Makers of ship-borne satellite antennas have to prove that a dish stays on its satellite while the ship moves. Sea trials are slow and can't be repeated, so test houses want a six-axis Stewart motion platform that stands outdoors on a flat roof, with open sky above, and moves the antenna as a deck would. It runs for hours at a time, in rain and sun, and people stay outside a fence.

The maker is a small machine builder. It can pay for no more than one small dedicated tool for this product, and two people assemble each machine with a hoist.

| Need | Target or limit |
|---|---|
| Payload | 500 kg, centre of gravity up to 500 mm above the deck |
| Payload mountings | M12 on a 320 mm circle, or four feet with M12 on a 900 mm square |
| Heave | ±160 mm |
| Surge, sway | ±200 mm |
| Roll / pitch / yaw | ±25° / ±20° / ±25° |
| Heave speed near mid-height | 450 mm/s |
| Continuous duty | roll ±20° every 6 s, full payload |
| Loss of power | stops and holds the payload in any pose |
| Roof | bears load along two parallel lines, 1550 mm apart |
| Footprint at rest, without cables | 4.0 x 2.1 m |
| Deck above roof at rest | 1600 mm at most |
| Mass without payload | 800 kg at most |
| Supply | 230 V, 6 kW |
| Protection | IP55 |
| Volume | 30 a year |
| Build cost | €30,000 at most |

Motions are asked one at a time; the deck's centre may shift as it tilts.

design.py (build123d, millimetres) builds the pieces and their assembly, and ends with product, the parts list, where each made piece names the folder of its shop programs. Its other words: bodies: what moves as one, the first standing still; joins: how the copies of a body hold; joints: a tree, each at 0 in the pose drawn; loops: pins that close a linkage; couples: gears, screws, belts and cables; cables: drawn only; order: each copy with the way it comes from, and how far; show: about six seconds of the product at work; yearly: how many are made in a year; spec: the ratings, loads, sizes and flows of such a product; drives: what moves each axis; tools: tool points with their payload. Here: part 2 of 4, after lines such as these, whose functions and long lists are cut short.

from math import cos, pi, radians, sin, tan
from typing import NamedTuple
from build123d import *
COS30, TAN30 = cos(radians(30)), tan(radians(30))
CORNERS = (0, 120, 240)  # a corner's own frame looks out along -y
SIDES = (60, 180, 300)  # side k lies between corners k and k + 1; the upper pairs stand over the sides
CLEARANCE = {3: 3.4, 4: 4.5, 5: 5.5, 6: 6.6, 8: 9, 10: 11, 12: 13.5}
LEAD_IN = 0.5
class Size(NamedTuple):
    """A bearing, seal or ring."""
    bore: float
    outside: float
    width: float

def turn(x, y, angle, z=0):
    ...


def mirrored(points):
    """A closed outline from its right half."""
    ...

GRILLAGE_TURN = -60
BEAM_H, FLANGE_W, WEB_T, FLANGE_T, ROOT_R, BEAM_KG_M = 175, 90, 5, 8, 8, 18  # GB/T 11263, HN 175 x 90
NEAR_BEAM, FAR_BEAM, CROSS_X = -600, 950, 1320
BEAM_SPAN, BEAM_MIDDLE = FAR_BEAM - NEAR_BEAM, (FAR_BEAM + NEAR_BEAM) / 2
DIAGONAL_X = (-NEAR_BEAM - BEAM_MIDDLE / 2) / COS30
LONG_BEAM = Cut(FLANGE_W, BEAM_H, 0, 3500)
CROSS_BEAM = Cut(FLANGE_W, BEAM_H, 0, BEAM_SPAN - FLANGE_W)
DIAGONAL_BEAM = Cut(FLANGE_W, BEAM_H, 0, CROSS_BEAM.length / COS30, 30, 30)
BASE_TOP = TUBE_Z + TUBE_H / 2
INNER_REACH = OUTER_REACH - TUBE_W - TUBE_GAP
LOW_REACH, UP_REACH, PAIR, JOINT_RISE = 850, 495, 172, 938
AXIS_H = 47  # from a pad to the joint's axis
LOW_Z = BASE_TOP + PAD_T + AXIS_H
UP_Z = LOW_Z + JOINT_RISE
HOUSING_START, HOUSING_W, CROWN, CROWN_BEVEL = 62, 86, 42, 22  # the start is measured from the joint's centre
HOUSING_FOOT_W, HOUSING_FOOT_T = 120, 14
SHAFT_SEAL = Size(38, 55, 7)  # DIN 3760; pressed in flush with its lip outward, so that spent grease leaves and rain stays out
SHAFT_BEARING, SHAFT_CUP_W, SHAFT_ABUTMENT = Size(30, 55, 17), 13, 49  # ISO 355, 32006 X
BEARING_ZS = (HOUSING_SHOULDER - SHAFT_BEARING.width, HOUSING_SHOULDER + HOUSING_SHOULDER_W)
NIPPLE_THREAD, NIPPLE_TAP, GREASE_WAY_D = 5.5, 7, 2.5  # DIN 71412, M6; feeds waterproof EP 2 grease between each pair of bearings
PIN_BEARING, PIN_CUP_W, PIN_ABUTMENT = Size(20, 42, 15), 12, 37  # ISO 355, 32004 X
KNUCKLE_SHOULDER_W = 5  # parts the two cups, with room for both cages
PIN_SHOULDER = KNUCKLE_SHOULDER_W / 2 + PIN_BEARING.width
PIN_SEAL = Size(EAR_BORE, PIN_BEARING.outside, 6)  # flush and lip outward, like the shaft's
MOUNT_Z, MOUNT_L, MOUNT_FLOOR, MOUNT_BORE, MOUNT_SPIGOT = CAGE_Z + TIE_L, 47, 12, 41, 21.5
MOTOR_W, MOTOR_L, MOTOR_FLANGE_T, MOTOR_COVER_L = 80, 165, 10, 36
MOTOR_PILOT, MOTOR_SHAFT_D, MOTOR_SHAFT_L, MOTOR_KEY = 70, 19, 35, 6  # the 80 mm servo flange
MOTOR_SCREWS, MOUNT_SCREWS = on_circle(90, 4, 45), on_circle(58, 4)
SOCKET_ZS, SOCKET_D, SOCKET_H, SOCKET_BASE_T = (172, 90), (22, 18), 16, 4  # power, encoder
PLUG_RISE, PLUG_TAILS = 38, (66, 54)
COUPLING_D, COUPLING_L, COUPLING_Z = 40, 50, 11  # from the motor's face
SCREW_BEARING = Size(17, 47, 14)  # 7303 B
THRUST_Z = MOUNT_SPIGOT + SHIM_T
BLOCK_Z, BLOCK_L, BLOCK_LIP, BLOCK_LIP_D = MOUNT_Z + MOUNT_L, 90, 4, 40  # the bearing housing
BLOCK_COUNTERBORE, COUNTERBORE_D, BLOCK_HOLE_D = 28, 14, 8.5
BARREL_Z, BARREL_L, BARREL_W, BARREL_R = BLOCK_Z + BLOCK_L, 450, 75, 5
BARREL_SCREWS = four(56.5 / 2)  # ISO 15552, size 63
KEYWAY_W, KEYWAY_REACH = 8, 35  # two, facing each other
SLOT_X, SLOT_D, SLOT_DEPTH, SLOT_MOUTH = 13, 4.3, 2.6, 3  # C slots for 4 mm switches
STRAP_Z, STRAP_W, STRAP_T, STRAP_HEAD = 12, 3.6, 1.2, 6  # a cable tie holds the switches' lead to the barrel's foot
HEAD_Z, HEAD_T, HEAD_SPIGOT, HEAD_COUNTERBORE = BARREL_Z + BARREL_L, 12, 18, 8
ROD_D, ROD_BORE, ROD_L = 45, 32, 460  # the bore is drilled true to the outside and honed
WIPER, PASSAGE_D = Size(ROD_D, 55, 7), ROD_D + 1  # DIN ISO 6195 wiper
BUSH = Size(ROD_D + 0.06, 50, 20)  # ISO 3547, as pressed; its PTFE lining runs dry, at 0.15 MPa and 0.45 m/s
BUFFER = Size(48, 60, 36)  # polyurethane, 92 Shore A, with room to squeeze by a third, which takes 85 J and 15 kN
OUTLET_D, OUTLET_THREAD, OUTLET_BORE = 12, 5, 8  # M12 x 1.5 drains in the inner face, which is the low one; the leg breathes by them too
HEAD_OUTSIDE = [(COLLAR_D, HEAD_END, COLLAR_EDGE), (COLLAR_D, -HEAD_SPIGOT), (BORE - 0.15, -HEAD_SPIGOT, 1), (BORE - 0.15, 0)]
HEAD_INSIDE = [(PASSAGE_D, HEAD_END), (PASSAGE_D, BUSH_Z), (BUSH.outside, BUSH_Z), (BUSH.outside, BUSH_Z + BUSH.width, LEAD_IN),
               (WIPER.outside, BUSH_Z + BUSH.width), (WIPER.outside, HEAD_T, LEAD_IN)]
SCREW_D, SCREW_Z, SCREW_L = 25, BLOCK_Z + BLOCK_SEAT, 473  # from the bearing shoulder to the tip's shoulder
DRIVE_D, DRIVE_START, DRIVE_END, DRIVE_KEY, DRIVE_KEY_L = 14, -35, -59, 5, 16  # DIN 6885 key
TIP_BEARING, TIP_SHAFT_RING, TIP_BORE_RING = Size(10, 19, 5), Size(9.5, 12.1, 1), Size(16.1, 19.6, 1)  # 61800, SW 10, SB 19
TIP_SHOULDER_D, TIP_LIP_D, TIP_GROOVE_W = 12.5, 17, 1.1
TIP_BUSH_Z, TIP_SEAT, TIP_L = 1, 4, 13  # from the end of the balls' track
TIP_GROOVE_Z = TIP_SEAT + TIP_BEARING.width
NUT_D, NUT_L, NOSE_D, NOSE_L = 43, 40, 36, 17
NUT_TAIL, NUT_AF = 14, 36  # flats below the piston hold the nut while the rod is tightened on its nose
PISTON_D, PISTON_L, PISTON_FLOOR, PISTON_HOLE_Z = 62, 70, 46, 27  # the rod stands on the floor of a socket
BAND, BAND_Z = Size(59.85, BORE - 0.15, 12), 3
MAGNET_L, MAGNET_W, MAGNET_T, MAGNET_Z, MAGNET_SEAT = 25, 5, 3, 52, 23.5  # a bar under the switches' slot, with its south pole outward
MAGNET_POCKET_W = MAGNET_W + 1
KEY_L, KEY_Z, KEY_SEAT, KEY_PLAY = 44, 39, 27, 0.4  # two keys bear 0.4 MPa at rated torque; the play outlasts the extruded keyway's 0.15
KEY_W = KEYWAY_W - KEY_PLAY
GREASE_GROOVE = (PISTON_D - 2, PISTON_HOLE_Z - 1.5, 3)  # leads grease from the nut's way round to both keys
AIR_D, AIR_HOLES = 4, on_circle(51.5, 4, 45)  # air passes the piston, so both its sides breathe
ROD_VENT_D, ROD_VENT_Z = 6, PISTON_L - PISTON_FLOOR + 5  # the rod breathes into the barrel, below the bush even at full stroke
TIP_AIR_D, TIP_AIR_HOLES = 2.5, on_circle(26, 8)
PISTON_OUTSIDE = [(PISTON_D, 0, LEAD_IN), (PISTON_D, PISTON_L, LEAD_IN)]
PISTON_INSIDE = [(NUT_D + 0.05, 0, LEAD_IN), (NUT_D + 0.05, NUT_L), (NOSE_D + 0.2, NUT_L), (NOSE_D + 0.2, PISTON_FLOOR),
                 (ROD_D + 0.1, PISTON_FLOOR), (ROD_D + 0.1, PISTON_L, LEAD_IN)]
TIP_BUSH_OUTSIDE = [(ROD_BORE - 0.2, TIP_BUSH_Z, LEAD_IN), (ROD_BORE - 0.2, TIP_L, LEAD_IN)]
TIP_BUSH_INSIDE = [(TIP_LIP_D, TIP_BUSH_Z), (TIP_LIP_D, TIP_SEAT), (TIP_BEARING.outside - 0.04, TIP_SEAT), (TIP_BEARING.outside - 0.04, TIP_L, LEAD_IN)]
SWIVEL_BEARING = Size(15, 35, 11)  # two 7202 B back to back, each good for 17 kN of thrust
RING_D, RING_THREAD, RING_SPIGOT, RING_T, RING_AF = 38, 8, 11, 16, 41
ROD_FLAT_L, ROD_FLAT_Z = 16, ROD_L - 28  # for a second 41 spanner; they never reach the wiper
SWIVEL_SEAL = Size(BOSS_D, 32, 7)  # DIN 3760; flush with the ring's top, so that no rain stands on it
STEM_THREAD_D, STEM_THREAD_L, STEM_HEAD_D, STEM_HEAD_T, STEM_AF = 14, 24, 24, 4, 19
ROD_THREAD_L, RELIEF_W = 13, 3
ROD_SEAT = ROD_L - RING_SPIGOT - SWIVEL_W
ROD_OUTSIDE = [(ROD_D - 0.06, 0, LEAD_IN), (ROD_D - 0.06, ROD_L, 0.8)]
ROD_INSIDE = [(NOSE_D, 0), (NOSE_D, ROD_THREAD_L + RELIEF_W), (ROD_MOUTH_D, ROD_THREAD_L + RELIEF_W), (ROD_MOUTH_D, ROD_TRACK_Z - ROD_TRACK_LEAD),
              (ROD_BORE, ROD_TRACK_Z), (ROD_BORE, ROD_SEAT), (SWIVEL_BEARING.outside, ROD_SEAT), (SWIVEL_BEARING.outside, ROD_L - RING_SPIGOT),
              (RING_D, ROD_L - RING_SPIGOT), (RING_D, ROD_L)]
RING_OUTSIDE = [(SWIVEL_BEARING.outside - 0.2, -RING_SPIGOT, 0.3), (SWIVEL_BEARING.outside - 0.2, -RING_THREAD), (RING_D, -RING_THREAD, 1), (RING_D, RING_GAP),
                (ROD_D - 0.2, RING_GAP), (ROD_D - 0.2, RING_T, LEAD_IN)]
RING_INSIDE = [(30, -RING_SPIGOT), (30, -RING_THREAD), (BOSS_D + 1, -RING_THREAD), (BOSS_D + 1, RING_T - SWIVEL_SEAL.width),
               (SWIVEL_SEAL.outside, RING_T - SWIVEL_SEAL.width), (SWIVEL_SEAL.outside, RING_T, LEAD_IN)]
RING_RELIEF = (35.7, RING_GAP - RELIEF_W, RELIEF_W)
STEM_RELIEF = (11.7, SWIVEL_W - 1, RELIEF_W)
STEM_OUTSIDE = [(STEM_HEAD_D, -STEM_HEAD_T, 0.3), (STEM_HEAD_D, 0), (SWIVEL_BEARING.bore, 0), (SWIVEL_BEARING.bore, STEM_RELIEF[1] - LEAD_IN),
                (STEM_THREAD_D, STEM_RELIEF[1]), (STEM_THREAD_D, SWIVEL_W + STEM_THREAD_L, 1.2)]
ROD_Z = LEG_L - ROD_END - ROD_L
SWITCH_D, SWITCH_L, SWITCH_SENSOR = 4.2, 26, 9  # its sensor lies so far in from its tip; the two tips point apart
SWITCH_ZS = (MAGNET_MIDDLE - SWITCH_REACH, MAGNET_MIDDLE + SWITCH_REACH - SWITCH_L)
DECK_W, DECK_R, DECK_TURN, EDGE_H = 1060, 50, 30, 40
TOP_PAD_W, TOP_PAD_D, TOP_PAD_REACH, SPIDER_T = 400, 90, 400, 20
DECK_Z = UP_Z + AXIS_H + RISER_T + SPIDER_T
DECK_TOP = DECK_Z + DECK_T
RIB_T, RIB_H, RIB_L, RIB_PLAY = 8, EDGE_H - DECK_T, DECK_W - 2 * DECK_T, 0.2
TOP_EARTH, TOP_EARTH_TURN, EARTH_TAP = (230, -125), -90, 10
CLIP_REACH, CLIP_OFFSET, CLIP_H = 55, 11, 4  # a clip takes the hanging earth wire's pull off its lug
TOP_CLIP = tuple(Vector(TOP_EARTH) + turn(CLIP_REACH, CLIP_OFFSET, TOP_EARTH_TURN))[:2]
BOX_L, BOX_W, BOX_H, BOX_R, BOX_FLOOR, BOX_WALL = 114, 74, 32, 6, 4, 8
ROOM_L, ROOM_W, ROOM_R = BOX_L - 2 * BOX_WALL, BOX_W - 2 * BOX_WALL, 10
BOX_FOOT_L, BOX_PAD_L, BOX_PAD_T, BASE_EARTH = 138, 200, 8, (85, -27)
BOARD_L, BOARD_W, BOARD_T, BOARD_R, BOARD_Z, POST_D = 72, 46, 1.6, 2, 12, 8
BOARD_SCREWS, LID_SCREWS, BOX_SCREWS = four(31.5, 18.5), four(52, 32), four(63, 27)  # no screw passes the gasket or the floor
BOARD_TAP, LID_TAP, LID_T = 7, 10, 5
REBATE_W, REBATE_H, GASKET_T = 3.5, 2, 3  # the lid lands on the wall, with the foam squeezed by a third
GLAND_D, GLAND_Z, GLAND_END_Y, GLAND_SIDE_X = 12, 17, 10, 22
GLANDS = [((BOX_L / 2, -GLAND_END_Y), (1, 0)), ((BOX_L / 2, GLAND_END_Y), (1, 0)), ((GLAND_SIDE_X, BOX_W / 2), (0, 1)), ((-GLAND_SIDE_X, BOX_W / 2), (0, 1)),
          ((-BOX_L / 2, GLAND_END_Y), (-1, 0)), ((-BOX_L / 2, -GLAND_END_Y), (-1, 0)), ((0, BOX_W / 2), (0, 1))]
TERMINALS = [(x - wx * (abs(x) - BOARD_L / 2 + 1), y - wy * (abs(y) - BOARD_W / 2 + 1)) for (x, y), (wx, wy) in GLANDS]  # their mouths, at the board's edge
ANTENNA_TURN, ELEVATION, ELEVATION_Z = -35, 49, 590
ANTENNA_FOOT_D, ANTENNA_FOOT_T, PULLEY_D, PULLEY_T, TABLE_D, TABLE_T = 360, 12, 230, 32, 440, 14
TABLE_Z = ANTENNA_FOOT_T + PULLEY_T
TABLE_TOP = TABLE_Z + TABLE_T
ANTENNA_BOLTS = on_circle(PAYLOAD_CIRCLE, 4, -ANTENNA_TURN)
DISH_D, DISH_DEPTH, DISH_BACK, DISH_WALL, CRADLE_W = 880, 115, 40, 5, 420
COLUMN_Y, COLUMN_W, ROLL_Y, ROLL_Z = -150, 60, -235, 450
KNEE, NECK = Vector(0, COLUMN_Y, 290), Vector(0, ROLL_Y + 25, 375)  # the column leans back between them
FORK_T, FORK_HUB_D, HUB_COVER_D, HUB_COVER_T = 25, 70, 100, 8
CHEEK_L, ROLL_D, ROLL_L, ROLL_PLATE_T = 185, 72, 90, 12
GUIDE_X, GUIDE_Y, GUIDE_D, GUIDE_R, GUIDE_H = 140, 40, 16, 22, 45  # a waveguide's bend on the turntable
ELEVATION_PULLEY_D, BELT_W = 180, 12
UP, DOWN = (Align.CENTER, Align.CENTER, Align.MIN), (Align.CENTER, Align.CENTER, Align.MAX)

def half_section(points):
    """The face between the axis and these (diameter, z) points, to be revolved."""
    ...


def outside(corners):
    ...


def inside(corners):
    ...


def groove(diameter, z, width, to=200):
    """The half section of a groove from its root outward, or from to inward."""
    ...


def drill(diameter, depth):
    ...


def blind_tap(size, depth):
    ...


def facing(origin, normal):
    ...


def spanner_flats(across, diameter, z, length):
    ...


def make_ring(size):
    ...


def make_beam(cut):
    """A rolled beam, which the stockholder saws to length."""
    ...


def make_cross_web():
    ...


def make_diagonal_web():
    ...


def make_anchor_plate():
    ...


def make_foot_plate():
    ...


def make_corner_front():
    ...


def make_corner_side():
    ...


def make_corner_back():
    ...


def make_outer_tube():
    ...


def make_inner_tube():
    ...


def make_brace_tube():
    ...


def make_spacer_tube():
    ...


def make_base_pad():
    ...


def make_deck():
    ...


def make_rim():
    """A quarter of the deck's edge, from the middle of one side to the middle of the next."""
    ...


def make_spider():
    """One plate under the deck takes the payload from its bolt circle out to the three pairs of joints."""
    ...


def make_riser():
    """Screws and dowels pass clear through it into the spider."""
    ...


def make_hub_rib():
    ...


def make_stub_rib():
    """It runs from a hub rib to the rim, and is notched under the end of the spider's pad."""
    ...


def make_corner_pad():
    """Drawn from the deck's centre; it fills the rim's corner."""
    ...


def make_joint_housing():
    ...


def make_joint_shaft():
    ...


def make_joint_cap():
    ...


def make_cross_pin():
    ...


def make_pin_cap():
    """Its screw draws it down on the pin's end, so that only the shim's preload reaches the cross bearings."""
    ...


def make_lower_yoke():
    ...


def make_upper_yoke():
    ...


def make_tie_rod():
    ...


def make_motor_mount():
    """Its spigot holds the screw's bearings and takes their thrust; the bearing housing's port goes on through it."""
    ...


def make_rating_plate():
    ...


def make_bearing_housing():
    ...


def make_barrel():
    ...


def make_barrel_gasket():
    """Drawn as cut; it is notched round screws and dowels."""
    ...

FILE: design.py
def make_head():
    with BuildPart() as head:
        with BuildSketch():
            RectangleRounded(BARREL_W, BARREL_W, BARREL_R)
        extrude(amount=HEAD_T)
        revolve(outside(HEAD_OUTSIDE), Axis.Z)
        revolve(inside(HEAD_INSIDE), Axis.Z, mode=Mode.SUBTRACT)
        with Locations(Plane.XY.offset(HEAD_T)), Locations(*BARREL_SCREWS):
            drill(BLOCK_HOLE_D, HEAD_T)
            drill(COUNTERBORE_D, HEAD_COUNTERBORE)
    return head.part


def make_buffer():
    return make_ring(BUFFER)


def make_piston():
    with BuildPart() as piston:
        revolve(outside(PISTON_OUTSIDE), Axis.Z)
        revolve(inside(PISTON_INSIDE), Axis.Z, mode=Mode.SUBTRACT)
        revolve(groove(BAND.bore, BAND_Z, BAND.width), Axis.Z, mode=Mode.SUBTRACT)
        revolve(groove(*GREASE_GROOVE), Axis.Z, mode=Mode.SUBTRACT)
        for side in (1, -1):
            with BuildSketch(Plane.YZ.offset(side * KEY_SEAT)):
                with Locations((0, KEY_Z)):
                    SlotOverall(KEY_L, KEY_W + 0.04, rotation=90)
            extrude(amount=side * PISTON_D, mode=Mode.SUBTRACT)
        with BuildSketch(Plane.XZ.offset(-MAGNET_SEAT)):
            with Locations((SLOT_X, MAGNET_Z)):
                SlotCenterToCenter(MAGNET_L, MAGNET_POCKET_W, rotation=90)
        extrude(amount=-PISTON_D, mode=Mode.SUBTRACT)
        with Locations(*AIR_HOLES):
            Hole(AIR_D / 2)
        with Locations(facing((0, -PISTON_D / 2, PISTON_HOLE_Z), (0, -1, 0))):  # set screw
            drill(6, PISTON_D / 2)
        with Locations(facing((0, PISTON_D / 2, PISTON_HOLE_Z), (0, 1, 0))):  # grease way to the nut
            drill(4, PISTON_D / 2)
    return piston.part


def make_piston_key():
    with BuildPart() as key:
        with BuildSketch():
            SlotOverall(KEY_L - 0.04, KEY_W)
        extrude(amount=KEYWAY_REACH - KEY_SEAT - KEY_PLAY)
    return key.part


def make_rod():
    with BuildPart() as rod:
        revolve(outside(ROD_OUTSIDE), Axis.Z)
        revolve(inside(ROD_INSIDE), Axis.Z, mode=Mode.SUBTRACT)
        revolve(groove(NOSE_D + 0.3, ROD_THREAD_L, RELIEF_W, to=ROD_BORE), Axis.Z, mode=Mode.SUBTRACT)
        revolve(groove(RING_D + 0.3, ROD_L - RING_SPIGOT, RELIEF_W, to=ROD_BORE), Axis.Z, mode=Mode.SUBTRACT)
        spanner_flats(RING_AF, ROD_D, ROD_FLAT_Z, ROD_FLAT_L)
        with Locations(facing((ROD_D / 2, 0, ROD_VENT_Z), (1, 0, 0))):
            drill(ROD_VENT_D, ROD_D)
    return rod.part


def make_tip_bush():
    with BuildPart() as bush:
        revolve(outside(TIP_BUSH_OUTSIDE), Axis.Z)
        revolve(inside(TIP_BUSH_INSIDE), Axis.Z, mode=Mode.SUBTRACT)
        revolve(groove(TIP_BORE_RING.outside, TIP_GROOVE_Z, TIP_GROOVE_W, to=TIP_LIP_D), Axis.Z, mode=Mode.SUBTRACT)
        with Locations(*TIP_AIR_HOLES):
            Hole(TIP_AIR_D / 2)
    return bush.part


def make_swivel_ring():
    with BuildPart() as ring:
        revolve(outside(RING_OUTSIDE), Axis.Z)
        revolve(inside(RING_INSIDE), Axis.Z, mode=Mode.SUBTRACT)
        revolve(groove(*RING_RELIEF), Axis.Z, mode=Mode.SUBTRACT)
        Box(RING_AF, 2 * ROD_D, 2 * ROD_D, mode=Mode.INTERSECT)
    return ring.part


def make_swivel_stem():
    with BuildPart() as stem:
        revolve(outside(STEM_OUTSIDE), Axis.Z)
        revolve(groove(*STEM_RELIEF), Axis.Z, mode=Mode.SUBTRACT)
        Box(STEM_AF, 2 * STEM_HEAD_D, 4 * STEM_THREAD_L, mode=Mode.INTERSECT)
    return stem.part


# ======== Junction box

def room_outline(wider, z=0):
    with BuildSketch(Plane.XY.offset(z)) as room:
        RectangleRounded(ROOM_L + 2 * wider, ROOM_W + 2 * wider, ROOM_R + wider)
    return room.sketch


def make_junction_box():
    with BuildPart() as box:
        with BuildSketch():
            RectangleRounded(BOX_L, BOX_W, BOX_R)
        extrude(amount=BOX_H)
        with BuildSketch():
            RectangleRounded(BOX_FOOT_L, BOX_W, BOX_R)
        extrude(amount=BOX_FLOOR)
        for z, wider in ((BOX_FLOOR, 0), (BOX_H - REBATE_H, REBATE_W)):
            extrude(room_outline(wider, z), amount=BOX_H, mode=Mode.SUBTRACT)
        with Locations(*BOARD_SCREWS):
            Cylinder(POST_D / 2, BOARD_Z, align=UP)
        with Locations(Plane.XY.offset(BOARD_Z)), Locations(*BOARD_SCREWS):
            blind_tap(3, BOARD_TAP)
        with Locations(Plane.XY.offset(BOX_H)), Locations(*LID_SCREWS):
            blind_tap(4, LID_TAP)
        with Locations(*BOX_SCREWS):
            Hole(CLEARANCE[4] / 2)
        with Locations(*[facing((*at, GLAND_Z), way) for at, way in GLANDS]):
            drill(GLAND_D, BOX_WALL)
    return box.part


def make_box_lid():
    """Clear, so that the lamps show which switch has tripped."""
    with BuildPart() as lid:
        with BuildSketch():
            RectangleRounded(BOX_L, BOX_W, BOX_R)
        extrude(amount=LID_T)
        with Locations(*LID_SCREWS):
            Hole(CLEARANCE[4] / 2)
    return lid.part


def make_box_gasket():
    """Self-adhesive EPDM sponge, drawn as cut."""
    with BuildPart() as gasket:
        extrude(room_outline(REBATE_W - 0.2), amount=GASKET_T)
        extrude(room_outline(0), amount=GASKET_T, mode=Mode.SUBTRACT)
    return gasket.part


def make_switch_board():
    with BuildPart() as board:
        with BuildSketch():
            RectangleRounded(BOARD_L, BOARD_W, BOARD_R)
        extrude(amount=BOARD_T)
        with Locations(*BOARD_SCREWS):
            Hole(3.2 / 2)
    return board.part


# ======== Bought parts, to their catalogue sizes

HEX_KEY = {3: 2.5, 4: 3, 5: 4, 6: 5, 8: 6, 10: 8, 12: 10}
SMALL_KEY = {4: 2.5, 5: 3, 6: 4, 8: 5}
HEAD_D = {3: 5.5, 4: 7, 6: 10, 8: 13, 10: 16, 12: 18}


def hex_socket(across, z):
    with BuildSketch(Plane.XY.offset(z)) as socket:
        RegularPolygon(across / 2, 6, major_radius=False)
    return socket.sketch


def make_cap_screw(size, length):
    with BuildPart() as screw:
        revolve(outside([(size, -length, 0.1 * size), (size, 0), (HEAD_D[size], 0), (HEAD_D[size], size, 0.1 * size)]), Axis.Z)
        extrude(hex_socket(HEX_KEY[size], size), amount=-0.55 * size, mode=Mode.SUBTRACT)
    return screw.part


def make_countersunk_screw(size, length):
    with BuildPart() as screw:
        revolve(outside([(size, -length, 0.1 * size), (size, -0.62 * size), (2.24 * size, 0)]), Axis.Z)
        extrude(hex_socket(SMALL_KEY[size], 0), amount=-0.44 * size, mode=Mode.SUBTRACT)
    return screw.part


def make_set_screw(size, length):
    with BuildPart() as screw:
        revolve(outside([(size, -length, 0.1 * size), (size, 0)]), Axis.Z)
        extrude(hex_socket(size / 2, 0), amount=-0.39 * size, mode=Mode.SUBTRACT)
    return screw.part


def make_tie_nut():
    """ISO 7040 M8."""
    with BuildPart() as nut:
        extrude(hex_socket(13, 0), amount=6.8)
        revolve(half_section([(12.2, 6.8), (10.4, 9.2)]), Axis.Z)
        Hole(8 / 2)
    return nut.part


def make_dowel(diameter, length, edge):
    with BuildPart() as dowel:
        revolve(outside([(diameter, 0, edge), (diameter, length, edge)]), Axis.Z)
    return dowel.part


def make_lock_nut(size):
    with BuildPart() as nut:
        revolve(outside([(size.outside, 0, 1), (size.outside, size.width, LEAD_IN)]), Axis.Z)
        Hole(size.bore / 2)
        with PolarLocations(size.outside / 2, 4):
            Box(4, 4, size.width, align=UP, mode=Mode.SUBTRACT)
    return nut.part


def raceway(size, slope):
    """Where a bearing's rings part; the inner one is widest at z = 0."""
    # Rollers, balls and cages are drawn as part of the inner ring
    middle = (size.bore + size.outside) / 2
    return [(middle + slope, 0), (middle - slope, size.width)]


def make_inner_ring(size, parting, *edge):
    """Its edge is drawn only where it lies over a shaft's fillet."""
    with BuildPart() as ring:
        revolve(half_section([(d - 0.06, z) for d, z in parting]), Axis.Z)
        revolve(inside([(size.bore, 0, *edge), (size.bore, size.width)]), Axis.Z, mode=Mode.SUBTRACT)
    return ring.part


def make_outer_ring(size, parting, cup_width=None):
    """A tapered bearing's cup is narrower than the bearing, and lies at the cone's small end."""
    front = size.width - (cup_width or size.width)
    with BuildPart() as ring:
        revolve(outside([(size.outside, front), (size.outside, size.width, 0.3)]), Axis.Z)
        revolve(half_section(parting), Axis.Z, mode=Mode.SUBTRACT)
    return ring.part


SHAFT_RACE, PIN_RACE, SCREW_RACE = raceway(SHAFT_BEARING, 4), raceway(PIN_BEARING, 3.5), raceway(SCREW_BEARING, 3)
SWIVEL_RACE = raceway(SWIVEL_BEARING, 2)
TIP_RACE = [(13, 0), (13, 1), (16, 2), (16, TIP_BEARING.width - 2), (13, TIP_BEARING.width - 1), (13, TIP_BEARING.width)]


def make_shim(size):
    """At the middle of its tolerances, which leave it loose inside and out."""
    return make_ring(Size(size.bore + 0.1, size.outside - 0.2, size.width))


def make_lip_seal(size):
    with BuildPart() as seal:
        add(make_ring(size))
        revolve(groove(size.bore + 3, 2, size.width, to=size.outside - 3), Axis.Z, mode=Mode.SUBTRACT)
    return seal.part


def make_split_ring(size, gap):
    with BuildPart() as ring:
        add(make_ring(size))
        with Locations((0, size.bore / 2)):
            Box(gap, size.bore / 2, size.width, align=UP, mode=Mode.SUBTRACT)
    return ring.part


def motor_section(width, bevel):
    """A square with bevelled corners, fluted for the heads of the flange's screws."""
    with BuildSketch() as section:
        Rectangle(width, width)
        chamfer(section.vertices(), bevel)
        with PolarLocations(45 + 10, 4, 45):
            SlotCenterToCenter(20, 14, mode=Mode.SUBTRACT)
    return section.sketch


ROTOR = [(20, 12 - MOTOR_L), (20, -112), (40, -112), (40, -26), (20, -26), (20, 3)]


def make_servo_motor():
    """Its face is z = 0. Behind the flange lie the stator, the brake and the encoder's cover."""
    with BuildPart() as motor:
        with BuildSketch() as flange:
            Rectangle(MOTOR_W, MOTOR_W)
            chamfer(flange.vertices(), 6)
            with Locations(*MOTOR_SCREWS):
                Circle(CLEARANCE[6] / 2, mode=Mode.SUBTRACT)
        extrude(amount=-MOTOR_FLANGE_T)
        Cylinder(MOTOR_PILOT / 2 - 0.02, 3, align=UP)
        extrude(motor_section(MOTOR_W, 12), amount=MOTOR_COVER_L + 2 - MOTOR_L)
        extrude(motor_section(MOTOR_W - 4, 14), amount=-MOTOR_L)
        extrude(Pos(0, 0, -MOTOR_L) * motor_section(MOTOR_W, 16), amount=MOTOR_COVER_L)
        for z, diameter in zip(SOCKET_ZS, SOCKET_D):
            with BuildSketch(Plane.XZ.offset(MOTOR_W / 2)):
                with Locations((0, z - MOUNT_Z)):
                    RectangleRounded(diameter + 8, diameter + 8, 3)
            extrude(amount=SOCKET_BASE_T)
            with Locations(facing((0, -MOTOR_W / 2, z - MOUNT_Z), (0, -1, 0))):
                Cylinder(diameter / 2, SOCKET_H, align=UP)
        revolve(half_section([(d + 0.06, z + (0.03 if z > -50 else -0.03)) for d, z in ROTOR]), Axis.Z, mode=Mode.SUBTRACT)
    return motor.part

def key_outline(size, length, z, reach):
    """A DIN 6885 A key on the +x side, seen from outside."""
    with BuildSketch(Plane.YZ.offset(reach)) as key:
        with Locations((0, z)):
            SlotOverall(length, size, rotation=90)
    return key.sketch


def make_motor_shaft():
    with BuildPart() as shaft:
        revolve(outside([*ROTOR, (MOTOR_SHAFT_D, 3), (MOTOR_SHAFT_D, MOTOR_SHAFT_L, 1)]), Axis.Z)
        extrude(key_outline(MOTOR_KEY, 22, MOTOR_SHAFT_L - 13, MOTOR_SHAFT_D / 2 + 2.5), amount=-MOTOR_KEY)
    return shaft.part


def make_plug(diameter, tail):
    """An angled round plug: z = 0 is the motor's face, and the cable leaves along +x."""
    with BuildPart() as plug:
        revolve(outside([(diameter + 5, SOCKET_BASE_T, 1), (diameter + 5, SOCKET_H + 4, 1), (diameter - 2, SOCKET_H + 4), (diameter - 2, PLUG_RISE + diameter / 2 + 1, 4)]), Axis.Z)
        Cylinder(diameter / 2, SOCKET_H, align=UP, mode=Mode.SUBTRACT)
        with BuildSketch(Plane.XY.offset(PLUG_RISE)):
            Polygon((0, 0), (tail, 0), (tail, diameter / 4 + 1), (tail - 22, diameter / 2 - 2), (tail - 22, diameter / 2), (tail - 34, diameter / 2),
                    (tail - 34, diameter / 2 - 2), (0, diameter / 2 - 2), align=None)
        revolve(axis=Axis((0, 0, PLUG_RISE), (1, 0, 0)))
    return plug.part


def make_coupling():
    """Two keyed clamp hubs with a disc pack between them."""
    with BuildPart() as coupling:
        revolve(outside([(COUPLING_D, 0, 1), (COUPLING_D, 21), (COUPLING_D - 6, 21), (COUPLING_D - 6, 29), (COUPLING_D, 29), (COUPLING_D, COUPLING_L, 1)]), Axis.Z)
        middle = COUPLING_L / 2
        revolve(inside([(MOTOR_SHAFT_D, 0, LEAD_IN), (MOTOR_SHAFT_D, middle), (DRIVE_D, middle), (DRIVE_D, COUPLING_L, LEAD_IN)]), Axis.Z, mode=Mode.SUBTRACT)
        for z, bore, key in ((0, MOTOR_SHAFT_D, MOTOR_KEY), (middle, DRIVE_D, DRIVE_KEY)):
            with Locations((0, 0, z)):
                Box(bore / 2 + key / 2, key, middle, align=(Align.MIN, Align.CENTER, Align.MIN), mode=Mode.SUBTRACT)
    return coupling.part


DRIVE_KEY_Z, DRIVE_KEY_REACH = (DRIVE_START + DRIVE_END) / 2, DRIVE_D / 2 + 2


def make_ball_screw():
    """Bought with its ends machined; z = 0 is the bearing shoulder."""
    # The balls' track is drawn as a plain cylinder
    with BuildPart() as screw:
        revolve(outside([(DRIVE_D, DRIVE_END, LEAD_IN), (DRIVE_D, DRIVE_START), (SCREW_BEARING.bore, DRIVE_START, LEAD_IN), (SCREW_BEARING.bore, 0), (SCREW_D, 0),
                         (SCREW_D, SCREW_L, 1), (TIP_SHOULDER_D, SCREW_L), (TIP_SHOULDER_D, SCREW_L + TIP_SEAT), (TIP_BEARING.bore, SCREW_L + TIP_SEAT),
                         (TIP_BEARING.bore, SCREW_L + TIP_L, LEAD_IN)]), Axis.Z)
        revolve(groove(TIP_SHAFT_RING.bore, SCREW_L + TIP_GROOVE_Z, TIP_GROOVE_W), Axis.Z, mode=Mode.SUBTRACT)
        extrude(key_outline(DRIVE_KEY - 0.03, DRIVE_KEY_L, DRIVE_KEY_Z, DRIVE_KEY_REACH), amount=-DRIVE_KEY, mode=Mode.SUBTRACT)  # P9
    return screw.part


def make_drive_key():
    with BuildPart() as key:
        extrude(key_outline(DRIVE_KEY, DRIVE_KEY_L, 0, 0), amount=-DRIVE_KEY)
    return key.part


def make_ball_nut():
    with BuildPart() as nut:
        revolve(outside([(NUT_D, -NUT_TAIL, LEAD_IN), (NUT_D, NUT_L, LEAD_IN), (NOSE_D, NUT_L), (NOSE_D, NUT_L + NOSE_L, 1)]), Axis.Z)
        spanner_flats(NUT_AF, NUT_D, -NUT_TAIL, NUT_TAIL)
        Hole(SCREW_D / 2 + 0.04)
        with Locations(facing((0, NUT_D / 2, PISTON_HOLE_Z), (0, 1, 0))):
            drill(3, NUT_D / 2)
    return nut.part


def make_magnet():
    with BuildPart() as magnet:
        Box(MAGNET_W, MAGNET_T, MAGNET_L, align=(Align.CENTER, Align.MIN, Align.CENTER))
    return magnet.part


def make_limit_switch():
    with BuildPart() as switch:
        Cylinder(SWITCH_D / 2, SWITCH_L, align=UP)
        Box(SLOT_MOUTH - 0.1, SLOT_DEPTH + 2, SWITCH_L, align=(Align.CENTER, Align.MIN, Align.MIN))
    return switch.part


def make_breather():
    """Air comes in under its hood, through a sintered filter."""
    with BuildPart() as breather:
        revolve(outside([(8, -5.5, LEAD_IN), (8, 0), (9, 0), (9, 4), (12, 4), (12, 5.5, LEAD_IN)]), Axis.Z)
        extrude(hex_socket(12, 0), amount=2)
        with Locations((0, 0, 3)):
            Box(12, 4, 1.6, mode=Mode.SUBTRACT)
            drill(4.5, 9)
    return breather.part


def make_drain_plug():
    """Water and air pass through a labyrinth under its cap, which a jet can't follow."""
    # The labyrinth is drawn as one cross slot
    with BuildPart() as plug:
        revolve(outside([(OUTLET_D, -OUTLET_THREAD, LEAD_IN), (OUTLET_D, 0), (15, 0), (15, 9, 1)]), Axis.Z)
        extrude(hex_socket(17, 0), amount=3)
        with Locations((0, 0, 5.5)):
            Box(OUTLET_BORE, 17, 3, mode=Mode.SUBTRACT)
            drill(OUTLET_BORE, 12)
    return plug.part


def strap_outline(wider):
    """Round the barrel and the lead that lies on it."""
    with BuildSketch() as outline:
        RectangleRounded(BARREL_W + 2 * wider, BARREL_W + 2 * wider, BARREL_R + wider)
        with Locations((SLOT_X, BARREL_W / 2)):
            Trapezoid(8 * LEAD_D + 2 * wider, LEAD_D + wider, 18, align=(Align.CENTER, Align.MIN))
    return outline.sketch


def make_cable_tie():
    with BuildPart() as tie:
        extrude(strap_outline(STRAP_T), amount=STRAP_W / 2, both=True)
        extrude(strap_outline(0), amount=STRAP_W / 2, both=True, mode=Mode.SUBTRACT)
        with Locations((-SLOT_X, BARREL_W / 2)):
            Box(STRAP_HEAD, STRAP_HEAD - STRAP_T, STRAP_HEAD, align=(Align.CENTER, Align.MIN, Align.CENTER))
    return tie.part


def make_grease_nipple():
    with BuildPart() as nipple:
        revolve(outside([(6, -NIPPLE_THREAD), (6, 3), (4.5, 6), (6.5, 8), (4, 10.5)]), Axis.Z)
        extrude(hex_socket(7, 0), amount=3)
        Hole(1)
    return nipple.part


LUG_T, LUG_D, LUG_L = 1, 6, 21


def make_earth_lug():
    """The screw's axis is z, and the wire leaves along +x."""
    with BuildPart() as lug:
        Cylinder(11 / 2, LUG_T, align=UP)
        Box(LUG_L / 2, LUG_D - 1, LUG_T, align=(Align.MIN, Align.CENTER, Align.MIN))
        with BuildSketch(Plane.YZ.offset(LUG_L)):
            with Locations((0, LUG_D / 2 + 0.2)):
                Circle(LUG_D / 2)
        extrude(amount=-12)
        Hole(6.4 / 2)
    return lug.part


def make_cable_clamp():
    """The screw's axis is z, and the wire runs along x."""
    with BuildPart() as clip:
        with BuildSketch(Plane.YZ):
            with Locations((CLIP_OFFSET, 0)):
                Rectangle(CLIP_OFFSET + 6, LUG_T, align=(Align.MAX, Align.MIN))
            with Locations((CLIP_OFFSET, CLIP_H)):
                Circle(CLIP_H - 0.2)
                Circle(EARTH_D / 2, mode=Mode.SUBTRACT)
        extrude(amount=6, both=True)
        Hole(6.4 / 2)
    return clip.part


def make_gland(cable):
    """Drawn tight, with its seal closed on the cable."""
    with BuildPart() as gland:
        revolve(half_section([(GLAND_D, -8), (GLAND_D, 5.5), (16.7, 5.5), (16.7, 16), (15.9, 17), (12, 22)]), Axis.Z)
        extrude(hex_socket(15, 0), amount=3.5)
        Hole(cable / 2 + 0.05)
    return gland.part


DRIVE_PLUG_L = 70
DRIVE_PLUG_D = {"power": 27, "encoder": 21, "switches": 18, "signal": 20, "supply": 15}  # no kind fits another's socket


def make_drive_plug(kind):
    """The cable enters at z = 0."""
    diameter = DRIVE_PLUG_D[kind]
    with BuildPart() as plug:
        revolve(outside([(0.6 * diameter, 0), (diameter - 4, 20), (diameter, 20, 1), (diameter, DRIVE_PLUG_L, 1)]), Axis.Z)
        with Locations((0, 0, DRIVE_PLUG_L)):
            drill(diameter - 4, 12)
    return plug.part


# ======== The antenna under test

DISH_PLANE = Plane((0, 0, ELEVATION_Z), x_dir=(1, 0, 0), z_dir=(0, cos(radians(ELEVATION)), sin(radians(ELEVATION))))
AZIMUTH_MOTOR_AT, CONTROL_BOX_AT = (-92, -172), (150, -75)
GPS_TURN, GPS_Z = -100, 150
AZIMUTH_MOTOR_W, AZIMUTH_MOTOR_L, ROLL_MOTOR_W, ROLL_MOTOR_L = 48, 160, 44, 130
ROLL_MOTOR_PLANE = Plane(KNEE + (NECK - KNEE) * 0.45 - (0, COLUMN_W / 2, 0), x_dir=(1, 0, 0), z_dir=Vector(1, 0, 0).cross(NECK - KNEE))


def make_antenna_foot():
    with BuildPart() as foot:
        Cylinder(ANTENNA_FOOT_D / 2, ANTENNA_FOOT_T, align=UP)
        with Locations(*ANTENNA_BOLTS):
            Hole(CLEARANCE[12] / 2)
    return foot.part


def make_antenna_pulley():
    """The azimuth pulley, with its belt to the motor's pinion."""
    with BuildPart() as pulley:
        Cylinder(PULLEY_D / 2, PULLEY_T, align=UP)
        with BuildSketch(Plane.XY.offset(PULLEY_T / 2)):
            Circle(PULLEY_D / 2 + 4)
            with Locations(AZIMUTH_MOTOR_AT):
                Circle(20)
            make_hull()
        extrude(amount=PULLEY_T / 2)
    return pulley.part


def make_antenna_pedestal():
    """Turntable, column, roll bearing and the fork that carries the elevation axis."""
    with BuildPart() as pedestal:
        with Locations((0, 0, TABLE_Z)):
            Cylinder(TABLE_D / 2, TABLE_T, align=UP)
        with Locations(*ANTENNA_BOLTS):
            Hole(28 / 2)
        for y, z in ((COLUMN_Y, TABLE_TOP), (KNEE.Y, KNEE.Z), (NECK.Y, NECK.Z), (ROLL_Y, ROLL_Z - 25)):
            with BuildSketch(Plane.XY.offset(z)):
                with Locations((0, y)):
                    RectangleRounded(COLUMN_W, COLUMN_W, 8)
        loft(ruled=True)
        with Locations((0, COLUMN_Y, TABLE_TOP)):  # the column's foot and its screws
            Box(88, 96, 6, align=UP)
            with GridLocations(68, 78, 2, 2):
                Cylinder(10 / 2, 12, align=UP)
        for x in (-18, 18):  # gussets
            with BuildSketch(Plane.YZ.offset(x)):
                with Locations((COLUMN_Y, TABLE_TOP)):
                    Polygon(*mirrored([(48, 0), (COLUMN_W / 2, 85)]), align=None)
            extrude(amount=3, both=True)
        with Locations(NECK - (0, 15, 12)):
            Cylinder(52, 8)
        with Locations((0, ROLL_Y, ROLL_Z)):
            Cylinder(ROLL_D / 2, ROLL_L, rotation=(90, 0, 0))
        with Locations((0, ROLL_Y - ROLL_L / 2, ROLL_Z)):  # the plate that carries the roll bearing
            Box(ROLL_D, ROLL_PLATE_T, ROLL_Z - NECK.Z + 10, align=(Align.CENTER, Align.MIN, Align.MAX))
        with BuildLine(Plane.XZ.offset(-GUIDE_Y)) as guide:
            FilletPolyline(*[(GUIDE_X + x, TABLE_TOP + z) for x, z in mirrored([(GUIDE_R + 1, 0), (GUIDE_R + 1, GUIDE_H + GUIDE_R)])], radius=GUIDE_R)
        with BuildSketch(Plane(guide.line @ 0)):
            Circle(GUIDE_D / 2)
        sweep()
        rise = Vector(0, -ROLL_Y, ELEVATION_Z - ROLL_Z)
        fork = Plane((0, ROLL_Y, ROLL_Z), x_dir=(1, 0, 0), z_dir=Vector(1, 0, 0).cross(rise))
        with BuildSketch(fork):
            half = CRADLE_W / 2
            Polygon(*mirrored([(130, -20), (half + FORK_T, 130), (half + FORK_T, rise.length)]), align=None)
            Polygon(*mirrored([(112, 20), (half, 145), (half, rise.length)]), align=None, mode=Mode.SUBTRACT)
        extrude(amount=26, both=True)
        with Locations(fork), Locations(*[(side * (half + FORK_T / 2), rise.length) for side in (1, -1)]):
            Box(FORK_T, CHEEK_L, FORK_HUB_D, align=(Align.CENTER, Align.MAX, Align.CENTER))
        with Locations(*[facing((side * CRADLE_W / 2, 0, ELEVATION_Z), (side, 0, 0)) for side in (1, -1)]):
            Cylinder(FORK_HUB_D / 2, FORK_T, align=UP)
        with Locations(facing((CRADLE_W / 2 + FORK_T, 0, ELEVATION_Z), (1, 0, 0))):  # the bearing's cover and its screws
            Cylinder(HUB_COVER_D / 2, HUB_COVER_T, align=UP)
            with GridLocations(16, 16, 2, 2):
                Cylinder(7 / 2, HUB_COVER_T + 3, align=UP)
    return pedestal.part


def make_elevation_pulley():
    """A sector, whose flat at +x looks at the dish."""
    with BuildPart() as pulley:
        Cylinder(ELEVATION_PULLEY_D / 2, BELT_W, align=UP)
        revolve(groove(FORK_HUB_D, 0, BELT_W / 2, to=ELEVATION_PULLEY_D - 16), Axis.Z, mode=Mode.SUBTRACT)
        with PolarLocations(58, 5, 80, 250):
            Hole(40 / 2)
        split(bisect_by=Plane.YZ.offset(DISH_BACK + 20), keep=Keep.BOTTOM)
    return pulley.part


def make_antenna_motor(width, length, flanges):
    """A geared servo with its encoder's cap; each flange of the gearhead is a height and a thickness."""
    with BuildPart() as motor:
        add(make_antenna_box(width, width, length - 15))
        revolve(outside([(width - 10, 0), (width - 10, length, 2)]), Axis.Z)
        for z, thickness in flanges:
            add(Pos(0, 0, z) * make_antenna_box(width + 6, width + 6, thickness))
    return motor.part


def make_antenna_dish():
    """Reflector, feed and cradle; z is the beam, and the elevation axis lies along x."""
    with BuildPart() as dish:
        rim, top = DISH_D / 2, DISH_BACK + DISH_DEPTH
        with BuildSketch(Plane.XZ):
            with BuildLine():
                ThreePointArc((60, DISH_BACK), (rim / 2, DISH_BACK + DISH_DEPTH / 4), (rim, top - 6))
                Polyline((rim, top - 6), (rim, top + 8), (rim - DISH_WALL, top + 8), (rim - DISH_WALL, top))
                ThreePointArc((rim - DISH_WALL, top), (rim / 2, DISH_BACK + DISH_DEPTH / 4 + DISH_WALL), (60, DISH_BACK + DISH_WALL))
                Polyline((60, DISH_BACK + DISH_WALL), (18, DISH_BACK + DISH_WALL), (18, 290), (45, 310), (0, 316), (0, DISH_BACK), (60, DISH_BACK))
            make_face()
        revolve(axis=Axis.Z)
        with BuildSketch():
            Polygon(*mirrored([(110, -140), (CRADLE_W / 2, -30), (CRADLE_W / 2, 30), (110, 140)]), align=None)
        extrude(amount=12)
        Cylinder(70, DISH_BACK + 3, align=UP)
    return dish.part


def make_antenna_receiver():
    """Converters and waveguide behind the cradle."""
    with BuildPart() as receiver:
        Cylinder(45, 110, align=DOWN)
        with Locations((105, -10, 0), (-100, 10, 0)):
            Box(140, 110, 70, align=DOWN)
        with Locations((20, -70, 0)):
            Box(150, 80, 50, align=DOWN)
    return receiver.part


def make_antenna_slip_ring():
    """On the azimuth axis, with its brush block and its stay."""
    with BuildPart() as ring:
        revolve(outside([(48, 0), (48, 50, 2), (6, 50), (6, 155)]), Axis.Z)
        with Locations((50, 0)):
            Box(56, 50, 58, align=UP)
    return ring.part


def make_antenna_box(length, width, height):
    with BuildPart() as box:
        with BuildSketch():
            RectangleRounded(length, width, 5)
        extrude(amount=height)
    return box.part


# ======== Where everything stands

class Joint:
    """A universal joint: its shaft runs along axis from the centre, and its housing's foot lies against up."""

    def __init__(self, centre, axis, up, leg_axis, side):
        self.centre, self.axis = centre, axis
        self.pin_axis = leg_axis.cross(axis).normalized()
        self.housing = Location(Plane(centre + axis * HOUSING_START, x_dir=up.cross(axis), z_dir=axis))
        self.shaft = Location(Plane(centre, x_dir=self.pin_axis, z_dir=axis))
        self.pin_way = self.pin_axis * side
        self.pin = Location(Plane(centre, x_dir=leg_axis, z_dir=self.pin_way))
        self.yoke = Location(Plane(centre, x_dir=self.pin_way, z_dir=leg_axis))

    def on_foot(self, x, z):
        return self.housing * Pos(x, HOUSING_FOOT_T - AXIS_H, z) * INNER_FACE


class Leg:
    """The leg on that side of a corner; it leans to the upper pair on the same side."""

    def __init__(self, corner, side):
        self.corner, self.side = corner, side
        foot, top = turn(side * PAIR / 2, -LOW_REACH, corner, LOW_Z), turn(-side * PAIR / 2, -UP_REACH, corner + 60 * side, UP_Z)
        self.axis = (top - foot).normalized()
        self.lower = Joint(foot, turn(0, -1, corner), Vector(0, 0, 1), self.axis, -side)
        self.upper = Joint(top, turn(0, 1, corner + 60 * side), Vector(0, 0, -1), self.axis, side)
        self.plane = Plane(foot, x_dir=self.lower.pin_axis, z_dir=self.axis)

    def at(self, z, x=0, y=0):
        return Location(self.plane) * Pos(x, y, z)

    def socket(self, z):
        """A plug's place on the motor; its tail points to the other leg of the pair."""
        return self.at(z, y=-MOTOR_W / 2) * Location(Plane((0, 0, 0), x_dir=(-self.side, 0, 0), z_dir=(0, -1, 0)))


LEGS = [Leg(corner, side) for corner in CORNERS for side in (-1, 1)]
LOWER_JOINTS, UPPER_JOINTS = [leg.lower for leg in LEGS], [leg.upper for leg in LEGS]
JOINTS = LOWER_JOINTS + UPPER_JOINTS
FLIP, INNER_FACE = Rot(180, 0, 0), Rot(-90, 0, 0)
GRILLAGE, ANTENNA = Rot(0, 0, GRILLAGE_TURN), Pos(0, 0, DECK_TOP) * Rot(0, 0, ANTENNA_TURN)
DISH = ANTENNA * Location(DISH_PLANE)
BOX = Rot(0, 0, SIDES[2]) * Pos(0, -INNER_REACH, BASE_TOP + BOX_PAD_T)
TOP_LUG, WIRE_CLIP = (Pos(*at, DECK_Z - SPIDER_T) * Rot(0, 0, TOP_EARTH_TURN) * FLIP for at in (TOP_EARTH, TOP_CLIP))
EARTHS = [BOX * Pos(*BASE_EARTH), TOP_LUG]  # on bare metal, masked from the paint
DECK = Pos(0, 0, DECK_Z) * Rot(0, 0, DECK_TURN)


def around(angles, reach, z, x=0):
    return [Rot(0, 0, angle) * Pos(x, -reach, z) for angle in angles]


LONG_BEAMS = [GRILLAGE * Pos(0, y, BEAM_H / 2) for y in (NEAR_BEAM, FAR_BEAM)]
CROSS_BEAMS = [GRILLAGE * Pos(x, BEAM_MIDDLE, BEAM_H / 2) * Rot(0, 0, 90) for x in (CROSS_X, -CROSS_X)]
DIAGONALS = [GRILLAGE * Pos(DIAGONAL_X, BEAM_MIDDLE, BEAM_H / 2) * Rot(0, 0, 120), GRILLAGE * Pos(-DIAGONAL_X, BEAM_MIDDLE, BEAM_H / 2) * Rot(0, 0, 60) * FLIP]


def beam_ends(places, beam, web):
    return [place * Pos(side * (beam.length + web.length) / 2, 0, 0) for place in places for side in (1, -1)]


def rib_on_edge(angle, offset, thickness=RIB_T):
    """A rib at that angle to the deck's x, so far to the right of its centre."""
    return DECK * Rot(0, 0, angle) * Pos(0, thickness / 2 - offset, 0) * Rot(90, 0, 0)


def back_to_back(place, size, first, second):
    """Two bearings that start at these heights, with their inner rings' wide ends apart."""
    return [place * Pos(0, 0, first), place * Pos(0, 0, second + size.width) * FLIP]


SHAFT_BEARINGS = [p for j in JOINTS for p in back_to_back(j.housing, SHAFT_BEARING, *BEARING_ZS)]
PIN_BEARINGS = [p for j in JOINTS for p in back_to_back(j.pin, PIN_BEARING, -PIN_SHOULDER, KNUCKLE_SHOULDER_W / 2)]
SCREW_BEARINGS = [p for leg in LEGS for p in back_to_back(leg.at(BLOCK_Z), SCREW_BEARING, THRUST_Z, THRUST_Z + SCREW_BEARING.width)]
SWIVEL_BEARINGS = [p for leg in LEGS for p in back_to_back(leg.at(ROD_Z + ROD_SEAT), SWIVEL_BEARING, 0, SWIVEL_BEARING.width)]
TIPS = [leg.at(SCREW_Z + SCREW_L) for leg in LEGS]
GLAND_PLACES = [BOX * facing((*at, GLAND_Z), way) for at, way in GLANDS]


# ======== Cable ways, as points on their middle lines

POWER_D, ENCODER_D, LEAD_D, TRUNK_D, EARTH_D, COAX_D, LOOM_D = 9, 7, 3.2, 6, 5, 6, 16
ON_BASE = BASE_TOP + 16
OVER_THE_SIDE = [(-200, -590, ON_BASE + 4), (-300, -685, ON_BASE + 4), (-385, -800, 325), (-450, -870, 200), (-520, -900, 100), (-640, -930, 35)]
DOWN_THE_LEFT = [(-520, 200, ON_BASE), (-590, 40, ON_BASE), (-680, -110, ON_BASE - 4), (-690, -220, 290), (-640, -320, 170), (-590, -470, 40), (-590, -640, 16), (-700, -840, 14)]
ACROSS_THE_BRACES = [(420, 170, ON_BASE), (280, 20, ON_BASE), (110, -240, ON_BASE), (-50, -460, ON_BASE)]
WAYS = {0: [(-80, -560, ON_BASE + 10), *OVER_THE_SIDE], 120: ACROSS_THE_BRACES + OVER_THE_SIDE, 240: DOWN_THE_LEFT}
ON_THE_ROOF = [((-770, -1010), 10), ((-890, -1225), 12), ((-960, -1500), 22), ((-960, -1800), 33)]  # the bundle's middle, and its cables' spacing
TRUNK_LANE, EARTH_LANE, LANES = 12, 13, 14  # the motors' cables take the first twelve
LANE_ENDS = [(ON_THE_ROOF[-1][0][0] + (lane - LANES // 2) * ON_THE_ROOF[-1][1], ON_THE_ROOF[-1][0][1]) for lane in range(LANES)]
LANE_KINDS = ["power", "encoder"] * len(LEGS) + ["switches"]
DRIVE_PLUGS = [facing((x, y, DRIVE_PLUG_D[kind] / 2), (0, -1, 0)) for (x, y), kind in zip(LANE_ENDS, LANE_KINDS)]
LEAD_WAYS = [[(-230, -470)], [(20, -520), (-200, -440)], [(380, -110), (220, -225), (-60, -215), (-220, -165)], [(120, 430), (-70, 330), (-200, 70), (-250, -90)],
             [(-450, 200), (-480, 0)], [(-530, 40)]]
ANTENNA_WAYS = [[(690, -720, 530), (790, -880, 385), (840, -1120, 250), (940, -1290, 110), (1080, -1310, 30)],
                [(700, -680, 590), (820, -800, 430), (930, -1040, 280), (1070, -1190, 150), (1230, -1290, 40)]]
# A loose bow on the roof pays out as the deck rises and leans away
ANTENNA_BOWS = [[(1210, -1400), (1250, -1640), (1410, -1760), (1570, -1640), (1600, -1470), (1680, -1420)],
                [(1310, -1400), (1320, -1620), (1410, -1690), (1500, -1620), (1530, -1400), (1660, -1320)]]
ANTENNA_PLUGS = [facing((1780, y, DRIVE_PLUG_D[kind] / 2), (COS30, -0.5, 0)) for y, kind in ((-1460, "signal"), (-1370, "supply"))]
EARTH_ENDS = [Pos(*at) * Rot(0, 0, angle) * Pos(-LUG_L, 0, 0) for at, angle in ((LANE_ENDS[EARTH_LANE], 90), ((1795, -1344), 150))]  # for the cabinet's earth bar


def fixed(body, place, way=1):
    """A cable's point at a place, along that place's z."""
    return [body, Plane(place).origin, Plane(place).z_dir * way]


def laid(start, points, end, across=0, up=0, body="base"):
    """A run between two fixed points, shifted across and up within its bundle."""
    line = [start[1], *map(Vector, points), end[1]]
    run = []
    for before, point, after in zip(line, line[1:], line[2:]):
        way = (after - point).normalized() + (point - before).normalized()
        lies = min(abs(point.Z - before.Z), abs(after.Z - point.Z)) < 6
        way = Vector(way.X, way.Y, 0 if lies else way.Z).normalized()
        sideways = Vector(0, 0, 1).cross(way).normalized()
        run.append([body, point + sideways * across + way.cross(sideways) * up, way])
    return [start, *run, end]


def on_the_roof(lane, diameter):
    """The last stretch of a cable, where the bundle fans out."""
    return [Vector(x, y, diameter / 2 + 1) + turn((lane - LANES // 2) * spacing, 0, lean) for ((x, y), spacing), lean in zip(ON_THE_ROOF, (-40, -20, -8))]


def motor_cable(number, leg, kind):
    """kind 0 is power and brake, 1 the encoder. It loops inward between the two legs of the pair."""
    diameter, lane = (POWER_D, ENCODER_D)[kind], {240: 0, 120: 4, 0: 8}[leg.corner] + leg.side + 1 + kind
    plug = fixed(f"cylinder {number}", leg.socket(SOCKET_ZS[kind]) * facing((PLUG_TAILS[kind], 0, PLUG_RISE), (1, 0, 0)))
    loop = [[(22, -790, 590), (8, -715, 470), (6, -640, 390)], [(24, -835, 520), (8, -760, 435), (6, -660, 378)]][kind]
    loop = [turn(leg.side * x, y, leg.corner, z) for x, y, z in loop]
    roof, end = on_the_roof(lane, diameter), fixed("base", DRIVE_PLUGS[lane])
    across = leg.side * 5 + {0: 10, 120: -10, 240: 0}[leg.corner]
    shifted = laid(["base", loop[-1]], WAYS[leg.corner], ["base", roof[0]], across, 5 - 9 * kind)[1:-1]
    points = laid(plug, loop + [p[1] for p in shifted] + roof, end)
    points[1][0] = plug[0]  # the top of the loop swings with the cylinder
    return {"d": diameter, "finish": ("#f0703c plastic", "#1f9468 plastic")[kind], "through": points}


def through_gland(k, way):
    """Points in a gland's mouth and at its terminal on the board."""
    terminal = BOX * facing((*TERMINALS[k], GLAND_Z), GLANDS[k][1])
    return [fixed("base", place, way) for place in (GLAND_PLACES[k] * Pos(0, 0, 24), terminal)][::-way]


def switch_cables(number, leg):
    """The link from the upper switch down its slot to the lower one, and the lead from there to the box."""
    # The two switches' own leads are spliced under a sleeve to three cores: 24 V, upper and lower; the splice isn't drawn
    body, slot_y = f"cylinder {number}", BARREL_W / 2 - SLOT_DEPTH
    link = [fixed(body, leg.at(z, SLOT_X, slot_y), -1) for z in (SWITCH_ZS[1], SWITCH_ZS[0] + SWITCH_L)]
    splice, tied = (fixed(body, leg.at(z, SLOT_X, (BARREL_W + LEAD_D) / 2), -1) for z in (SWITCH_ZS[0] + SWITCH_L - 4, BARREL_Z + STRAP_Z - STRAP_W))
    hang = [turn(leg.side * x, y, leg.corner, z) for x, y, z in ((170, -560, 560), (175, -600, 420), (175, -560, BASE_TOP + 8))]
    mouth, terminal = through_gland(number - 1, -1)
    off_the_barrel = fixed(body, leg.at(BARREL_Z - STRAP_Z, SLOT_X, BARREL_W / 2 + 22) * INNER_FACE)
    lead = [splice, tied, *laid(off_the_barrel, hang + [(x, y, BASE_TOP + 6) for x, y in LEAD_WAYS[number - 1]], mouth), terminal]
    return [{"d": LEAD_D, "finish": "black rubber", "through": points} for points in (link, lead)]


def trunk_cable():
    terminal, mouth = through_gland(6, 1)
    roof, end = on_the_roof(TRUNK_LANE, TRUNK_D), fixed("base", DRIVE_PLUGS[TRUNK_LANE])
    way = [(-240, -190, ON_BASE), (-150, -320, ON_BASE), (-130, -470, ON_BASE + 14), *[(x, y, z + 16) for x, y, z in OVER_THE_SIDE]]
    return {"d": TRUNK_D, "finish": "dark grey plastic", "through": [terminal, *laid(mouth, way + roof, end)]}


def earth_wires():
    # The base's joins the bundle; the top frame's is sleeved black, but for its green and yellow ends, and is tied along the antenna's supply
    barrel = facing((LUG_L, 0, LUG_D / 2), (1, 0, 0))
    starts = [fixed(body, place * barrel) for body, place in zip(("base", "top"), EARTHS)]
    ends = [fixed("base", place * barrel, -1) for place in EARTH_ENDS]
    over_the_base = [(-300, -420, ON_BASE), (-235, -520, ON_BASE + 14), *[(x - 12, y, z + 16) for x, y, z in OVER_THE_SIDE[1:]]]
    of_base = laid(starts[0], over_the_base + on_the_roof(EARTH_LANE, EARTH_D), ends[0])
    in_the_clip = fixed("top", WIRE_CLIP * facing((0, CLIP_OFFSET, CLIP_H), (1, 0, 0)))
    past_the_joint = ["top", Vector(TOP_EARTH[0], -330, DECK_Z - 32), turn(1, 0, TOP_EARTH_TURN)]
    under_the_rim = ["top", Vector(280, -452, DECK_Z - 55), turn(1, 0, -45)]
    hanging = antenna_cable(1)["through"][-len(ANTENNA_WAYS[1] + ANTENNA_BOWS[1]) - 2:-1]
    alongside = [[body, at + Vector(0, 0, 1).cross(way).normalized() * COAX_D, way] for body, at, way in hanging]
    of_top = [starts[1], in_the_clip, past_the_joint, under_the_rim, *alongside, ends[1]]
    return [{"d": EARTH_D, "finish": finish, "through": points} for finish, points in (("#6fa83a plastic", of_base), ("black rubber", of_top))]


def antenna_cable(k):
    start = fixed("top", ANTENNA * facing((CONTROL_BOX_AT[0] + 30, CONTROL_BOX_AT[1] + 14 * k, TABLE_TOP + 20), (1, 0, 0)))
    on_deck = [(x + 10 * k, y, DECK_TOP + z) for x, y, z in ((215, -240, 30), (280, -370, 8), (324, -456, 4), (347, -499, -70))]
    bow = [(x, y, COAX_D / 2 + 1) for x, y in ANTENNA_BOWS[k]]
    points = laid(start, on_deck + ANTENNA_WAYS[k] + bow, fixed("base", ANTENNA_PLUGS[k]))
    for point in points[:len(on_deck) + 1]:
        point[0] = "top"
    return {"d": COAX_D, "finish": ("#4f7fc0 plastic", "black rubber")[k], "through": points}


def antenna_looms():
    """The GPS lead down the dish's back, the loom down the column, and the two motors' cables."""
    gps = fixed("top", DISH * Rot(0, 0, GPS_TURN) * facing((DISH_D / 2 + 7, 0, GPS_Z - 22), (0, 0, -1)))
    down_the_back = [(DISH * Pos(at)).position for at in ((-72, -385, 110), (-35, -295, 78), (40, -210, 52), (128, -160, 18), (132, -125, -28))]
    lead = laid(gps, down_the_back, fixed("top", DISH * facing((130, -65, -35), (0, 1, 0))), body="top")
    down_the_column = [(ANTENNA * Pos(at)).position for at in ((40, -120, 440), (48, -150, 320), (44, -165, 170), (70, -125, TABLE_TOP + 35))]
    box = fixed("top", ANTENNA * facing((CONTROL_BOX_AT[0] - 30, CONTROL_BOX_AT[1], TABLE_TOP + 25), (1, 0, 0)))
    loom = laid(fixed("top", DISH * Pos(0, 0, -110), -1), down_the_column, box, body="top")
    motor_x, motor_y = AZIMUTH_MOTOR_AT
    round_the_column = [(ANTENNA * Pos(at)).position for at in ((-5, -192, 200), (48, -190, 150), (85, -150, TABLE_TOP + 20))]
    azimuth = laid(fixed("top", ANTENNA * facing((motor_x + AZIMUTH_MOTOR_W / 2, motor_y - 12, 185), (1, 0, 0))), round_the_column,
                   fixed("top", ANTENNA * facing((CONTROL_BOX_AT[0] - 30, CONTROL_BOX_AT[1] - 22, TABLE_TOP + 12), (1, 0, 0))), body="top")
    roll = [fixed("top", ANTENNA * Location(ROLL_MOTOR_PLANE) * facing((0, -ROLL_MOTOR_W / 2, ROLL_MOTOR_L - 25), (0, -1, 0))),
            fixed("top", ANTENNA * facing((motor_x + 10, motor_y - AZIMUTH_MOTOR_W / 2, 185), (0, 1, 0)))]
    return [{"d": diameter, "finish": "black rubber", "through": points} for diameter, points in ((LEAD_D, lead), (LOOM_D, loom), (POWER_D, azimuth), (COAX_D, roll))]


if __name__ == "__main__":
    long_beam, cross_beam, diagonal_beam = (make_beam(cut) for cut in (LONG_BEAM, CROSS_BEAM, DIAGONAL_BEAM))
    cross_web, diagonal_web, anchor_plate, foot_plate = make_cross_web(), make_diagonal_web(), make_anchor_plate(), make_foot_plate()
    corner_front, corner_side, corner_back, base_pad = make_corner_front(), make_corner_side(), make_corner_back(), make_base_pad()
    outer_tube, inner_tube, brace_tube, spacer_tube = make_outer_tube(), make_inner_tube(), make_brace_tube(), make_spacer_tube()
    deck, rim, spider, riser, hub_rib = make_deck(), make_rim(), make_spider(), make_riser(), make_hub_rib()
    stub_rib, corner_pad = make_stub_rib(), make_corner_pad()
    joint_housing, joint_shaft, joint_cap = make_joint_housing(), make_joint_shaft(), make_joint_cap()
    cross_pin, pin_cap, grease_nipple = make_cross_pin(), make_pin_cap(), make_grease_nipple()
    lower_yoke, upper_yoke, tie_rod, motor_mount = make_lower_yoke(), make_upper_yoke(), make_tie_rod(), make_motor_mount()
    bearing_housing, barrel, head, rod_bush, buffer = make_bearing_housing(), make_barrel(), make_head(), make_split_ring(BUSH, 0.2), make_buffer()

    barrel_gasket, rating_plate, drain_plug, cable_tie = make_barrel_gasket(), make_rating_plate(), make_drain_plug(), make_cable_tie()
    piston, piston_key, rod, tip_bush = make_piston(), make_piston_key(), make_rod(), make_tip_bush()
    swivel_ring, swivel_stem = make_swivel_ring(), make_swivel_stem()
    shaft_cone, shaft_cup = make_inner_ring(SHAFT_BEARING, SHAFT_RACE, 1), make_outer_ring(SHAFT_BEARING, SHAFT_RACE, SHAFT_CUP_W)
    pin_cone, pin_cup = make_inner_ring(PIN_BEARING, PIN_RACE), make_outer_ring(PIN_BEARING, PIN_RACE, PIN_CUP_W)
    thrust_inner, thrust_outer = make_inner_ring(SCREW_BEARING, SCREW_RACE), make_outer_ring(SCREW_BEARING, SCREW_RACE)
    swivel_inner, swivel_outer = make_inner_ring(SWIVEL_BEARING, SWIVEL_RACE), make_outer_ring(SWIVEL_BEARING, SWIVEL_RACE)
    tip_inner, tip_outer = make_inner_ring(TIP_BEARING, TIP_RACE), make_outer_ring(TIP_BEARING, TIP_RACE)
    shaft_seal, pin_seal, swivel_seal, wiper = (make_lip_seal(size) for size in (SHAFT_SEAL, PIN_SEAL, SWIVEL_SEAL, WIPER))
